**Solar motor with a floating rotor: product brief**

**Who it is for**
- People who want a moving ornament for a desk or windowsill, and physics teachers who want to show how light, current and magnets make motion.
- The product is a small solar motor whose rotor floats between magnets. It drives nothing.

**What it must do**
- Start with a flick of a finger and run for as long as the light lasts, with no battery.
- Work with light from above: full sun, or a desk lamp giving a twentieth of full sun.
- Turn at 500 rpm or more under that lamp, and at no more than 1,600 rpm in full sun.
- Look as if it floats: the running rotor may touch the frame at one point at most.
- Leave the rotor, its winding and the magnets in plain view.
- Let a teacher lift the rotor out and put it back by hand, without tools.

**Limits**
- Size: within 130 mm long, 80 mm wide and 75 mm high.
- Mass: 200 g at most, to stay in a cheap postal band with its box.
- Stability: stands on a bare, level desk, and does not tip over when tilted 20 degrees in any direction.
- Environment: indoors, dry, with air up to 50 °C behind a sunny window.
- Nothing else has to fit or connect to it.

**Business**
- 1,000 a year.
- A middle-priced gift: it has to look well made, but cost matters.
- Processes and suppliers are open.

The designer's answer:

## What the brief comes down to

The lamp is the hard case. A panel that gives 300 mA in full sun gives about 15 mA at a twentieth of it, so friction, unbalance and rotor weight must all be small. Full sun sets the opposite limit, on speed. Permanent magnets alone cannot hold a body steady in every direction, so the one permitted contact has to be used well.

## Decisions

**1. Light does the switching.** Brushes would add contacts. Instead, two panels sit back to back on the rotor, plus of each wired to minus of the other, with the winding across the two junctions. The upper panel drives the current. Half a turn later the other panel drives it in reverse, but the winding has turned over too, so the torque keeps its direction.

**2. Two panels, not four.** Four panels and a second winding would start more readily. They would also add about 13 g to a 25 g rotor and box in the winding. With two, the winding shows through the open edges. The price is no torque when the panels stand upright, hence the flick.

**3. A level field, from magnets at the sides.** Torque should peak when a panel faces up. With the winding flat between the panels, that needs a level field. A magnet below would need the winding on edge, and its 26.5 mm diameter would push the panels from 10 mm to about 27 mm apart. So two 20 x 15 x 4 mm N35 blocks face each other, unlike poles inward, 48 mm apart. Treated as dipoles of 1.15 A m², each gives 13 mT at the middle, 26 mT together.

**4. Many turns of thin wire.** The winding has 245 turns of 0.18 mm copper, about 12 ohms, with a mean area of 411 mm².
- Torque constant: 245 x 411 mm² x 26 mT = 2.6 mN m/A.
- Lamp: 15 mA gives 0.04 mN m at the peak.
- Full sun: 0.5 V / 12 ohms = 42 mA, or 0.11 mN m.
- Speed ceiling without drag, at the rated voltage: the winding's peak voltage reaches 0.5 V at 0.5 V / 2.6 mN m/A = 192 rad/s, or 1,840 rpm. Mean torque ends at 4/π times that, about 2,340 rpm. An unloaded panel gives somewhat more.

Half the turns would halve the lamp torque and double the ceiling.

**5. Three fixed rings around each shaft ring.** At each end all four are magnetised the same way along the shaft, so they repel sideways. The lower two, 19.5 mm from the axis, form a cradle. An upper ring at 20 mm helps to keep a flicked rotor from hopping out. The lower pair pushes up with 2 x 13/19.5 = 1.3 times one ring's force against one ring pushing down. The difference carries the rotor. Estimated stiffness at each end is 0.10 N/mm upright and 0.05 N/mm sideways.

**6. One ball on one plate.** The sideways stiffness is paid for by instability along the shaft: 2 x (0.10 + 0.05) = 0.30 N/mm. The design uses it. The rotor has 2 mm of end float, so with one tip on a plate both its rings sit 1 mm off their fixed rings, and 0.3 N holds the tip there.
- The tip is a 2 mm steel ball. Peak pressure on acrylic is (6FE²/π³R²)^⅓ = 90 MPa, with E = 3.5 GPa; yielding starts near 110 MPa. At 3.5 mm of float it is 108 MPa, and acrylic at 50 °C yields sooner, so the margin isn't shown.
- Rings only 15 mm from the axis would be about (19.5/15)⁵ = 3.7 times stiffer. The tip load would reach 1.1 N and the pressure about 140 MPa, which would mark the plate.
- Both shaft ends are alike, so after a knock the rotor can run on the other plate.

**7. Nuts that make room.** Each fixed ring sits on an M4 x 16 countersunk screw with a nut on both sides of the plate. The inner nut holds the ring 3.2 mm off the plate. Without that space the shaft ring would hit the plate before the ball did.

**8. A clear frame.** Base and uprights are cast acrylic, about 65 g in all. Aluminium of the same sizes would bring the product to some 220 g; thinner aluminium could pass, but would hide the works. Two end plates carry the rings and two U-shaped yokes carry the field magnets. The panels sweep a radius of 14.9 mm, and the nearest yoke edge is 22.8 mm from the axis, so 7.9 mm stays clear.

**9. A light, non-magnetic shaft and former.** The shaft is 4 mm aluminium rod: 3 g, where steel would weigh 9 g and be drawn to the magnets. The coil former is ABS, which softens near 95 °C; PLA softens near 60 °C, too close to a dark panel in the sun.

## Making 1,000 a year

- **Base, end plates, yokes:** laser cut from cast sheet. This gives glossy edges without moulds and asks for flat profiles with through cuts only. Slots are 0.2 mm larger than the tenons, for cement. All are annealed before cementing.
- **Shaft:** both ends turned close to the collet, then anodised black. The drawn skin stays between the shoulders.
- **Former:** turned and grooved from rod, then cross-drilled and reamed in a jig.
- **Winding:** enamelled wire wound straight onto the former, then varnished.
- **Bought:** ring and block magnets, 46 x 27 mm epoxy panels (0.5 V, 300 mA), screws, nuts, balls and balancing putty. Magnets are brittle, so they are glued or lightly clamped, never pressed in.

## Putting it together, rotor last

1. Cement the yokes in the base and glue the field magnets into their slots.
2. Lock three rings on their screws with the inner nuts, poles alike. Add the end plate and outer nuts, at no more than 0.25 N m.
3. Cement the end plates against a 95.4 mm gauge bar at shaft height. Without the bar, slot play, sheet scatter and lean could take the float to an estimated 3.6 mm; it should stay between 0.3 and 3.5 mm.
4. Wind one groove of the former, turn it over on the arbor and wind the other. Splice the two starts in the bore and varnish.
5. Glue the former on the shaft, then the balls and shaft rings.
6. Glue on panels paired within 0.1 g, with their long edges and the former's flanges standing on one flat plate. Solder the leads.
7. Float the rotor in a frame without field magnets and add putty to the light side until less than 0.5 g mm remains. That is 0.005 mN m, against an estimated mean lamp torque of 0.015 mN m.
8. Grease the balls lightly. Lower the rotor in with its panels upright, 13 mm to one side to pass the upper rings.

## Check against the brief

| Target | Verdict |
|---|---|
| 130 x 80 x 75 mm | Met: 115.6 x 72 x 64 mm over screws, yokes and upper rings |
| 200 g | Met: about 140 g by sum |
| One contact at most | Met at rest: the other tip is 2 mm clear. To be tested running, since the estimated stiffness puts resonances near 600 and 850 rpm, in the running range. The whirl there must first be worked out; if too wide, it calls for finer balance or other ring spacing |
| Starts with a flick, runs while lit | To be tested |
| 500 rpm or more under the lamp | To be tested; estimate 900 |
| 1,600 rpm or less in full sun | To be tested; estimate 1,400, but the drag-free ceiling is above the limit. If it runs too fast, it needs field magnets of a stronger grade, since closer ones would narrow the rotor's way out |
| Works in view | Met: clear frame, winding visible between the panels |
| Rotor out by hand | Met, though it passes the upper rings with 1 mm to spare and the yoke arms with 1.5 mm |
| 20 degree tilt | Met: centre of mass about 27 mm up, half-width 19 mm, so it tips at 35 degrees |
| 50 °C air | To be tested at the panels, which run hotter than the air |
| 1,000 a year | Met: about 4 a working day, and no process needs moulds |
| Middle price | Not costed; parts and hand work have to be priced |

Weak spots still open:
- The end plates have no thrust pad. The ball wears a small pit in time; the rotor can then run on the other plate. Each plate needs a hard pad before release.
- A hard flick or knock can throw the rotor out. The frame needs a guard over the shaft that opens by hand.
- Low light from the side gives less torque than light from above. The buyer has yet to say how low the sun may stand.
- The shaft hole leaves only 0.5 mm of ABS beside each winding groove, because the panels are 10 mm apart. A trial winding must show that it holds.
- The base is 7 mm sheet, which is less common than 6 or 8 mm; its supply is to be confirmed.

design.py (build123d, millimetres) builds the pieces and their assembly, and ends with product, the parts list, where each made piece names the folder of its shop programs. Its other words: bodies: what moves as one, the first standing still; joins: how the copies of a body hold; joints: a tree, each at 0 in the pose drawn; cables: drawn only; order: each copy with the way it comes from, and how far; show: about six seconds of the product at work; in_place: wound, tied or threaded where it sits; yearly: how many are made in a year; spec: the ratings, loads, sizes and flows of such a product; turn: leaves its place by turning.

FILE: design.py
"""Solar motor: a rotor with two panels and a split winding floats between ring magnets in an acrylic frame."""
from math import radians, sin, sqrt, tan

from build123d import *


# Frame
SHEET = 5  # cast sheet varies: set to the lot in hand, and the slots follow
BASE_L, BASE_W, BASE_T, BASE_CLIP = 112, 38, 7, 3.5
TENON_W, TENON_SHORT = 24, 0.8  # the tenons stop short of the desk even in a thin base
SLOT_PLAY = 0.2  # room for gap-filling cement
AXIS_Z = 38

# Bearings: ring, nut, plate and nut lie in a row on each screw; the outer nut takes 0.25 N m at most.
# All rings turn their north poles to the middle of the shaft, so that at each end they repel.
RING_D, RING_EDGE, BORE_EDGE = 12, 0.4, 0.15
FIXED_RING_T, FIXED_RING_BORE, FIXED_RING_SINK = 3, 4.2, 9
SHAFT_RING_T, SHAFT_RING_BORE, SHAFT_RING_SINK = 4, 3, 8
RING_Y, LOWER_X, LOWER_Z, UPPER_Z = 41.5, 14.5, 25, 58
BEARING_SPOTS = [(0, UPPER_Z), (-LOWER_X, LOWER_Z), (LOWER_X, LOWER_Z)]
SCREW_D, SCREW_L, HEAD_D, HEAD_H, SCREW_HOLE = 4, 16, 7.5, 2.2, 4.5  # DIN 965 M4 x 16, in an ISO 273 medium hole
RECESS_D, RECESS_W, RECESS_DEPTH, CUP_D, CUP_DEPTH = 4.4, 1, 2.2, 2, 0.2
HEAD_SUNK = (FIXED_RING_SINK - SCREW_D) / 2 - HEAD_H
NUT_AF, NUT_T = 7, 3.2  # ISO 4032 M4
PLATE_Y = RING_Y + FIXED_RING_T + NUT_T

# End plate: the corners of one half as (x, z), from the foot up
FOOT, NECK, WAIST, THROAT = (17.5, BASE_T), (14, 18.5), (9, 39), (6.5, 54)
LOBE_REACH, LOBE_SLOPE, LOBE_R = 15, 45, 4.5
LOBE = (WAIST[0] + LOBE_REACH, WAIST[1] - LOBE_REACH * tan(radians(LOBE_SLOPE)))
CROWN, CROWN_R = (THROAT[0], 63.5), 4.5

# Yokes, and field magnets that face each other with unlike poles
YOKE_GAP, YOKE_R, YOKE_TOP, YOKE_ARCH, YOKE_CORNER = 5, 36, 50.5, 1.5, 1
BOWL_R, BOWL_Z = 28, 41.5
FIELD_L, FIELD_H, FIELD_T, FIELD_EDGE, FIELD_X = 20, 15, 4, 0.6, 24
LIP_T, LIP_REACH = 2, 1.5  # lips take the magnets' pull; thick enough for the laser

# Shaft. Its ends are alike: the rotor goes in either way round and runs on the ball at either plate.
TILT = 17
END_FLOAT = 2  # takes up the play and lean of the plates; the rotor runs with any float from 0.3 to 3.5
RING_OFFSET = END_FLOAT / 2  # the rings press the ball on its plate with 0.3 N
SHAFT_D = 4  # drawn rod, h9
JOURNAL_D, ROOT_R, NOSE_CHAMFER = SHAFT_RING_BORE - 0.05, 0.1, 0.15
SHOULDER_Y = RING_Y + (FIXED_RING_T - SHAFT_RING_T) / 2  # shoulders square and space the rings; glue fills their countersinks
BALL_D, BALL_SEAT_D, BALL_PROUD, DRILL_POINT = 2, 2.05, 0.6, 118
SHAFT_L = 2 * (PLATE_Y - BALL_PROUD) - END_FLOAT
SEAT_DEPTH = BALL_D / 2 - BALL_PROUD + BALL_D / 2 / sin(radians(DRILL_POINT / 2))

# Panels
PANEL_L, PANEL_W, PANEL_T, PANEL_ROUND = 46, 27, 2.5, 1.6
CELL_L, CELL_W, BUSBAR_W, BUSBAR_T = 41, 23, 1.2, 0.05
FINGERS, FINGER_W, FINGER_PITCH = 16, 0.2, 1.3
PAD_D, PAD_T, PAD_X, PAD_Y, LINK_D = 3, 0.8, 6, 18, 0.6  # soldered pads, plus at +x, and their link wires
TRIM_R, TRIM_X, TRIM_Y = 2, 11, 15  # two places for putty behind each panel; they trim 2 g mm or more in any direction

# Former: a bobbin as wide as the panels, so that its flanges and their long edges lie flush
FORMER_D, FORMER_L = PANEL_W, 10
FORMER_BORE, FORMER_CHAMFER, FLANGE_T, GROOVE_D, GROOVE_W, LEAD_HOLE = 15, 0.2, 0.8, 19, 1.7, 1.2
SHAFT_HOLE = 4.03  # reamed; the anodised rod slides in, and thin glue wicks round it
GROOVE_Z = FORMER_L / 2 - FLANGE_T - GROOVE_W / 2

# Winding: two halves in series, 245 turns, 12 ohms, 2.6 mN m an ampere
WIRE_D, WIRE_PITCH, LAYERS, TURNS = 0.2, 0.21, 18, 7  # 0.18 copper, 0.2 over its enamel
START_X, START_R, FINISH_ANGLE, FINISH_L = 4, 0.4, 25, 14  # the two leads
COIL_R = GROOVE_D / 2 + WIRE_D + (LAYERS - 1) * WIRE_PITCH
COIL_W = WIRE_D + TURNS * WIRE_PITCH
FINISH = Rot(0, 0, FINISH_ANGLE) * Pos(COIL_R - WIRE_D, 0, (COIL_W - WIRE_PITCH) / 2) * Rot(-90, 0, 0)  # z runs along the finish lead

UP, DOWN = (Align.CENTER, Align.CENTER, Align.MIN), (Align.CENTER, Align.CENTER, Align.MAX)
UPRIGHTS_Y = [side * y for y in (PLATE_Y + SHEET / 2, (YOKE_GAP + SHEET) / 2) for side in (-1, 1)]


def make_base():
    with BuildPart() as base:
        with BuildSketch() as plan:
            Rectangle(BASE_W, BASE_L)
            chamfer(plan.vertices(), BASE_CLIP)
            with Locations([(0, y) for y in UPRIGHTS_Y]):
                Rectangle(TENON_W + SLOT_PLAY, SHEET + SLOT_PLAY, mode=Mode.SUBTRACT)
        extrude(amount=BASE_T)
    return base.part


def make_end_plate():
    half = [(TENON_W / 2, TENON_SHORT), (TENON_W / 2, BASE_T), FOOT, NECK, LOBE, WAIST, THROAT, CROWN]
    with BuildPart() as plate:
        with BuildSketch() as outline:
            Polygon(*half, *[(-x, z) for x, z in reversed(half)], align=None)
            corners = outline.vertices().sort_by(Axis.X)
            fillet([corners[0], corners[-1]], LOBE_R)
            fillet(outline.vertices().group_by(Axis.Y)[-1], CROWN_R)
            with Locations(BEARING_SPOTS):
                Circle(SCREW_HOLE / 2, mode=Mode.SUBTRACT)
        extrude(amount=SHEET)
    return plate.part


def make_yoke():
    arm_x = FIELD_X - LIP_T
    ledge_z = AXIS_Z - FIELD_H / 2 - LIP_T
    foot_x = sqrt(YOKE_R**2 - (AXIS_Z - BASE_T) ** 2)
    bowl_x = sqrt(BOWL_R**2 - (BOWL_Z - ledge_z) ** 2)
    with BuildPart() as yoke:
        with BuildSketch() as outline:
            with BuildLine():
                Polyline((0, TENON_SHORT), (TENON_W / 2, TENON_SHORT), (TENON_W / 2, BASE_T), (foot_x, BASE_T))
                RadiusArc((foot_x, BASE_T), (YOKE_R, AXIS_Z), -YOKE_R)
                Line((YOKE_R, AXIS_Z), (YOKE_R, YOKE_TOP))
                SagittaArc((YOKE_R, YOKE_TOP), (arm_x, YOKE_TOP), -YOKE_ARCH)
                Polyline((arm_x, YOKE_TOP), (arm_x, ledge_z), (bowl_x, ledge_z))
                RadiusArc((bowl_x, ledge_z), (0, BOWL_Z - BOWL_R), BOWL_R)
                mirror(about=Plane.YZ)
            make_face()
            fillet(outline.vertices().group_by(Axis.Y)[-1], YOKE_CORNER)
            # a T-slot in each arm for the field magnet
            with Locations([(side * (FIELD_X + (FIELD_T + SLOT_PLAY) / 2), AXIS_Z + SLOT_PLAY / 2) for side in (-1, 1)]):
                Rectangle(FIELD_T + SLOT_PLAY, FIELD_H + SLOT_PLAY, mode=Mode.SUBTRACT)
            with Locations((0, AXIS_Z)):
                Rectangle(2 * FIELD_X + FIELD_T, FIELD_H - 2 * LIP_REACH, mode=Mode.SUBTRACT)
        extrude(amount=SHEET)
    return yoke.part


def make_shaft():
    """The middle is at z = 0; each ball bottoms in the drill's point."""
    nose = SHAFT_L / 2
    seat_wall = SEAT_DEPTH - BALL_SEAT_D / 2 / tan(radians(DRILL_POINT / 2))
    with BuildPart() as shaft:
        with BuildSketch(Plane.XZ) as half:
            Polygon((0, 0), (SHAFT_D / 2, 0), (SHAFT_D / 2, SHOULDER_Y), (JOURNAL_D / 2, SHOULDER_Y), (JOURNAL_D / 2, nose),
                    (BALL_SEAT_D / 2, nose), (BALL_SEAT_D / 2, nose - seat_wall), (0, nose - SEAT_DEPTH), align=None)
            fillet(half.vertices().sort_by_distance((JOURNAL_D / 2, SHOULDER_Y))[0], ROOT_R)
            chamfer(half.vertices().sort_by_distance((JOURNAL_D / 2, nose))[0], NOSE_CHAMFER)
        revolve(axis=Axis.Z)
        mirror(about=Plane.XY)
    return shaft.part


def make_coil_former():
    with BuildPart() as former:
        Cylinder(FORMER_D / 2, FORMER_L)
        chamfer(former.edges().filter_by(GeomType.CIRCLE), FORMER_CHAMFER)
        with BuildSketch(Plane.XZ), Locations((GROOVE_D / 2, GROOVE_Z), (GROOVE_D / 2, -GROOVE_Z)):
            Rectangle((FORMER_D - GROOVE_D) / 2, GROOVE_W, align=(Align.MIN, Align.CENTER))
        revolve(axis=Axis.Z, mode=Mode.SUBTRACT)
        Hole(FORMER_BORE / 2)
        with Locations(Rot(90, 0, 0)):
            Hole(SHAFT_HOLE / 2)
        # a hole in the floor of each groove takes the start of the wire into the bore
        with Locations([Pos(-side * GROOVE_D / 2, 0, side * GROOVE_Z) * Rot(0, -side * 90, 0) for side in (-1, 1)]):
            Hole(LEAD_HOLE / 2, GROOVE_D / 2)
    return former.part


def make_coil():
    """Half of the winding, with the turns of its outer layer; its start crosses the bore, and its finish runs to the panel's plus."""
    with BuildPart() as coil:
        with BuildSketch(Plane.XZ):
            with Locations((GROOVE_D / 2, 0)):
                Rectangle(COIL_R - GROOVE_D / 2 - WIRE_D / 3, COIL_W, align=(Align.MIN, Align.CENTER))
            with Locations((COIL_R - WIRE_D / 2, 0)), GridLocations(0, WIRE_PITCH, 1, TURNS + 1):
                Circle(WIRE_D / 2)
        revolve(axis=Axis.Z)
        with Locations(Pos(START_X, START_R, 0) * Rot(0, -90, 0)):
            Cylinder(WIRE_D / 2, START_X + GROOVE_D / 2 + WIRE_D, align=UP)
        with Locations(FINISH):
            Cylinder(WIRE_D / 2, FINISH_L, align=UP)
    return coil.part


def make_trim_weight():
    """A dab of putty on z = 0."""
    with BuildPart() as dab:
        Sphere(TRIM_R)
        split(bisect_by=Plane.XY, keep=Keep.BOTTOM)
    return dab.part


def make_solar_panel():
    """Board and cell under a pillow of epoxy; the back is at z = 0."""
    with BuildPart() as panel:
        Box(PANEL_W, PANEL_L, PANEL_T, align=UP)
        fillet(panel.edges().group_by(Axis.Z)[-1], PANEL_ROUND)
        with BuildSketch(), Locations((PAD_X, PAD_Y), (-PAD_X, PAD_Y)):
            Circle(PAD_D / 2)
        extrude(amount=-PAD_T)
    return panel.part


def make_busbar():
    """The cell's front electrode: a tinned ribbon with its collecting fingers."""
    with BuildPart() as busbar:
        with BuildSketch(Plane.XY.offset(PANEL_T)):
            Rectangle(CELL_W, BUSBAR_W)
            with GridLocations(FINGER_PITCH, 0, FINGERS, 1):
                Rectangle(FINGER_W, CELL_L)
        extrude(amount=BUSBAR_T)
    return busbar.part


def make_ring_magnet(thickness, bore, sink):
    """The countersunk face is at z = 0."""
    with BuildPart() as ring:
        Cylinder(RING_D / 2, thickness, align=DOWN)
        fillet(ring.edges().filter_by(GeomType.CIRCLE), RING_EDGE)
        CounterSinkHole(bore / 2, sink / 2, counter_sink_angle=90)
        chamfer(ring.faces().sort_by(Axis.Z)[0].inner_wires().edges(), BORE_EDGE)
    return ring.part


def make_field_magnet():
    with BuildPart() as magnet:
        Box(FIELD_T, FIELD_L, FIELD_H)
        fillet(magnet.edges(), FIELD_EDGE)
    return magnet.part


def make_screw():
    """The top of the head is at z = 0."""
    with BuildPart() as screw:
        Cylinder(SCREW_D / 2, SCREW_L, align=DOWN)
        chamfer(screw.edges().sort_by(Axis.Z)[0], SCREW_D / 10)
        with BuildSketch(Plane.XZ):
            Polygon((0, 0), (0, -HEAD_H), (SCREW_D / 2, -HEAD_H), (HEAD_D / 2, (HEAD_D - SCREW_D) / 2 - HEAD_H), (HEAD_D / 2, 0), align=None)
        revolve(axis=Axis.Z)
        with Locations((0, 0, -SCREW_L)):  # the cupped end of a rolled thread
            Cone(CUP_D / 2, 0, CUP_DEPTH, align=UP, mode=Mode.SUBTRACT)
        with BuildSketch(Plane.XZ, Plane.YZ):
            Polygon((-RECESS_D / 2, 0), (-RECESS_W / 2, -RECESS_DEPTH), (RECESS_W / 2, -RECESS_DEPTH), (RECESS_D / 2, 0), align=None)
        extrude(amount=RECESS_W / 2, both=True, mode=Mode.SUBTRACT)
    return screw.part


def make_nut():
    with BuildPart() as nut:
        with BuildSketch():
            RegularPolygon(NUT_AF / 2, 6, major_radius=False)
        extrude(amount=NUT_T)
        with BuildSketch(Plane.XZ):  # the bore, and corners chamfered at 30 degrees
            Polygon((SCREW_D / 2, 0), (NUT_AF / 2, 0), (NUT_AF / 2 + NUT_T / 2 / tan(radians(30)), NUT_T / 2),
                    (NUT_AF / 2, NUT_T), (SCREW_D / 2, NUT_T), align=None)
        revolve(axis=Axis.Z, mode=Mode.INTERSECT)
    return nut.part


def make_tip_ball():
    with BuildPart() as ball:
        Sphere(BALL_D / 2)
    return ball.part


# Places. The rotor lies against the front plate; z points out of each panel, each end of the shaft and each screw's head.
ROTOR = Pos(0, -RING_OFFSET, AXIS_Z) * Rot(0, TILT, 0)
SIDES = [ROTOR * Rot(0, turn, 0) for turn in (-90, 90)]
ENDS = [ROTOR * Rot(turn, 0, 0) for turn in (90, -90)]
BOLTS = [Rot(0, 0, turn) * Pos(x, RING_Y, z) * Rot(90, 0, 0) for turn in (180, 0) for x, z in BEARING_SPOTS]
PAD_Z = FORMER_L / 2 - PAD_T


def heading(side, way=(0, 0, 1)):
    return list((SIDES[side] * Pos(way)).position - SIDES[side].position)


def wire(d, finish, *ends):
    """Each end is (side, point, direction), in the frame of that side's panel."""
    return {"d": d, "finish": finish, "through": [["rotor", list((SIDES[s] * Pos(at)).position), heading(s, way)] for s, at, way in ends]}


def copies(name, first=1, count=2):
    return [f"{name}-{first + n}" for n in range(count)]


def end_steps(end):
    """Three rings are locked on their screws; the end plate and the outer nuts follow."""
    first = 3 * end - 2
    stack = [copies("Bearing magnet", first, 3), copies("Nut", first, 3), [f"End plate-{end}"], copies("Nut", first + 6, 3)]
    return [{"put": copies("Screw", first, 3)}, *[{"put": layer, "from": [0, (-1) ** end, 0], "travel": 20} for layer in stack]]


PANEL = "epoxy solar panel 46 x 27, 0.5 V 300 mA"
MAGNET = {"finish": "nickel", "material": "NdFeB"}

product = {
    "name": "Solar magnetic levitation motor",
    "yearly": 1000,
    "pieces": {
        "Base": {"folder": "base", "material": "acrylic", "finish": "clear"},
        "End plate": {"folder": "end_plate", "material": "acrylic", "finish": "clear"},
        "Yoke": {"folder": "yoke", "material": "acrylic", "finish": "clear"},
        "Shaft": {"folder": "shaft", "material": "aluminium 6061-T6", "finish": "black anodised"},
        "Coil former": {"folder": "coil_former", "material": "ABS", "finish": "black plastic"},
        "Coil": {"folder": "coil", "material": "copper", "finish": "#a8321f varnish"},
        "Solar panel": {"bought": PANEL, "finish": "#3c3c52 plastic", "material": "epoxy", "grams": 4.5},
        "Busbar": {"bought": PANEL, "finish": "tin", "material": "copper", "grams": 0.05},  # comes as part of the panel
        "Trim weight": {"bought": "epoxy balancing putty, up to 0.3 g as needed", "finish": "black plastic", "material": "epoxy", "grams": 0.05},
        "Bearing magnet": {"bought": "countersunk ring magnet 12 x 3 for M4, N35, north on the countersunk face", "grams": 1.8, **MAGNET},
        "Shaft magnet": {"bought": "countersunk ring magnet 12 x 4, bore 3, N35, south on the countersunk face", "grams": 2.8, **MAGNET},
        "Field magnet": {"bought": "block magnet 20 x 15 x 4, N35, poles on the large faces", "grams": 9, **MAGNET},
        "Screw": {"bought": "DIN 965 M4x16 countersunk screw, cross recess", "finish": "nickel", "material": "steel", "grams": 1.7,
                  "threads": [{"male": True, "d": SCREW_D, "pitch": 0.7, "from": [0, 0, -RECESS_DEPTH], "to": [0, 0, -SCREW_L]}]},
        "Nut": {"bought": "ISO4032 M4"},
        "Tip ball": {"bought": "BALL 2"},
    },
    "bodies": {"frame": ["Base-1"],
               "rotor": ["Shaft-1", "Coil former-1", *copies("Tip ball"), *copies("Shaft magnet"), *copies("Coil"),
                         *copies("Solar panel"), *copies("Busbar"), *copies("Trim weight", count=4)]},
    "joins": [*[[upright, "Base-1", "glue"] for upright in copies("End plate") + copies("Yoke")],
              *[[magnet, yoke, "glue"] for magnet in copies("Field magnet") for yoke in copies("Yoke")],
              *[[piece, "Shaft-1", "glue"] for piece in ["Coil former-1", *copies("Tip ball"), *copies("Shaft magnet")]],
              *[[coil, "Coil former-1", "linked"] for coil in copies("Coil")],
              *[[panel, "Coil former-1", "glue"] for panel in copies("Solar panel")],
              *[[dab, f"Solar panel-{s + 1}", "glue"] for s in (0, 1) for dab in copies("Trim weight", 2 * s + 1)],
              # the panel's maker solders the ribbon to the cell and pots both in epoxy
              *[[busbar, panel, "glue"] for busbar, panel in zip(copies("Busbar"), copies("Solar panel"))]],
    # No pin or bore: the rotor floats on the rings' repulsion, gives a few millimetres and can be lifted out
    "joints": [{"name": "run", "type": "hinge", "on": "frame", "moves": "rotor", "at": [0, 0, AXIS_Z], "axis": [0, 1, 0]}],
    "cables": [
        # plus of each panel to minus of the other
        *[wire(LINK_D, "black plastic", (s, (PAD_X, PAD_Y, PAD_Z), (0, 0, -1)), (1 - s, (-PAD_X, PAD_Y, PAD_Z), (0, 0, 1))) for s in (0, 1)],
        # the bared tip of each coil's finish lead, soldered to the plus of its panel
        *[wire(WIRE_D, "tin", (s, (FINISH * Pos(0, 0, FINISH_L)).position + (0, 0, GROOVE_Z), (0, 0, 1)), (s, (PAD_X, PAD_Y, FORMER_L / 2), (0, 0, 1))) for s in (0, 1)],
        # the starts of the two coils, spliced in the former's bore
        wire(WIRE_D, "copper", (0, (START_X, START_R, GROOVE_Z), (0, 0, -1)), (1, (-START_X, START_R, GROOVE_Z), (0, 0, 1))),
    ],
    "order": [
        {"put": ["Base-1"]},
        {"put": copies("Yoke"), "from": [0, 0, 1], "travel": 20},
        {"put": copies("Field magnet"), "from": [0, -1, 0], "travel": 25},
        # the end plates are cemented against a gauge bar, 2 x PLATE_Y long, that lies between them at the height of the shaft
        {"group": "front end", "steps": end_steps(1)},
        {"put": ["@front end"], "from": [0, 0, 1], "travel": 20},
        {"group": "rear end", "steps": end_steps(2)},
        {"put": ["@rear end"], "from": [0, 0, 1], "travel": 20},
        {"group": "rotor", "steps": [
            {"put": ["Coil former-1"]},
            # the former is turned over on the arbor between the halves, so that they add when their starts are joined
            *[{"put": [coil], "in_place": "wound"} for coil in copies("Coil")],
            {"put": ["Shaft-1"], "from": [0, 1, 0], "travel": 65},
            *[{"put": [f"{piece}-{end}"], "from": [0, (-1) ** end, 0], "travel": 15} for piece in ("Tip ball", "Shaft magnet") for end in (1, 2)],
            # panels paired within 0.1 g; while the glue sets, their long edges and the flanges stand on one flat plate, the shaft level
            *[{"put": [f"Solar panel-{s + 1}", f"Busbar-{s + 1}"], "from": heading(s), "travel": 15} for s in (0, 1)],
            # afloat in a frame without field magnets, the wired rotor takes putty on its light side until under 0.5 g mm is left
            {"put": copies("Trim weight", count=4), "from": [0, 1, 0], "travel": 15}]},
        # the rotor goes in last, panels upright, past the upper rings, with a trace of PTFE grease on each ball
        {"put": ["@rotor"], "turn": {"at": [0, 0, AXIS_Z], "axis": [0, 1, 0], "angle": -TILT}, "path": [[-13, 0, 8], [0, 0, 40]]},
    ],
    "show": [{"move": {"run": 180}, "seconds": 1.5}, {"move": {"run": 1800}, "seconds": 4.5, "steady": True}],
    "spec": {"size": [116, 72, 64], "grams": 140, "volts": 0.5, "watts": 0.02, "rpm": 1400},
}

if __name__ == "__main__":
    end_plate, yoke, field_magnet = make_end_plate(), make_yoke(), make_field_magnet()
    fixed_ring = make_ring_magnet(FIXED_RING_T, FIXED_RING_BORE, FIXED_RING_SINK)
    shaft_ring = make_ring_magnet(SHAFT_RING_T, SHAFT_RING_BORE, SHAFT_RING_SINK)
    screw, nut, ball = make_screw(), make_nut(), make_tip_ball()
    coil, panel, busbar, dab = make_coil(), make_solar_panel(), make_busbar(), make_trim_weight()
    assembly = Compound(children=[
        Pos(0, 0, 0) * make_base(),  # Base-1
        *[Pos(0, y + SHEET / 2, 0) * Rot(90, 0, 0) * end_plate for y in UPRIGHTS_Y[:2]],  # End plate
        *[Pos(0, y + SHEET / 2, 0) * Rot(90, 0, 0) * yoke for y in UPRIGHTS_Y[2:]],  # Yoke
        *[Pos(side * (FIELD_X + FIELD_T / 2), 0, AXIS_Z) * field_magnet for side in (-1, 1)],  # Field magnet
        *[bolt * fixed_ring for bolt in BOLTS],  # Bearing magnet
        *[bolt * Pos(0, 0, -HEAD_SUNK) * Rot(0, 0, 45) * screw for bolt in BOLTS],  # Screw
        *[bolt * Pos(0, 0, RING_Y - y) * nut for y in (PLATE_Y, PLATE_Y + SHEET + NUT_T) for bolt in BOLTS],  # Nut
        ENDS[0] * make_shaft(),  # Shaft-1
        *[end * Pos(0, 0, SHAFT_L / 2 + BALL_PROUD - BALL_D / 2) * ball for end in ENDS],  # Tip ball
        *[end * Pos(0, 0, SHOULDER_Y + SHAFT_RING_T) * shaft_ring for end in ENDS],  # Shaft magnet
        SIDES[0] * make_coil_former(),  # Coil former-1
        *[side * Pos(0, 0, GROOVE_Z) * coil for side in SIDES],  # Coil
        *[side * Pos(0, 0, FORMER_L / 2) * panel for side in SIDES],  # Solar panel
        *[side * Pos(0, 0, FORMER_L / 2) * busbar for side in SIDES],  # Busbar
        *[side * Pos(x, TRIM_Y, FORMER_L / 2) * dab for side in SIDES for x in (-TRIM_X, TRIM_X)],  # Trim weight
    ])
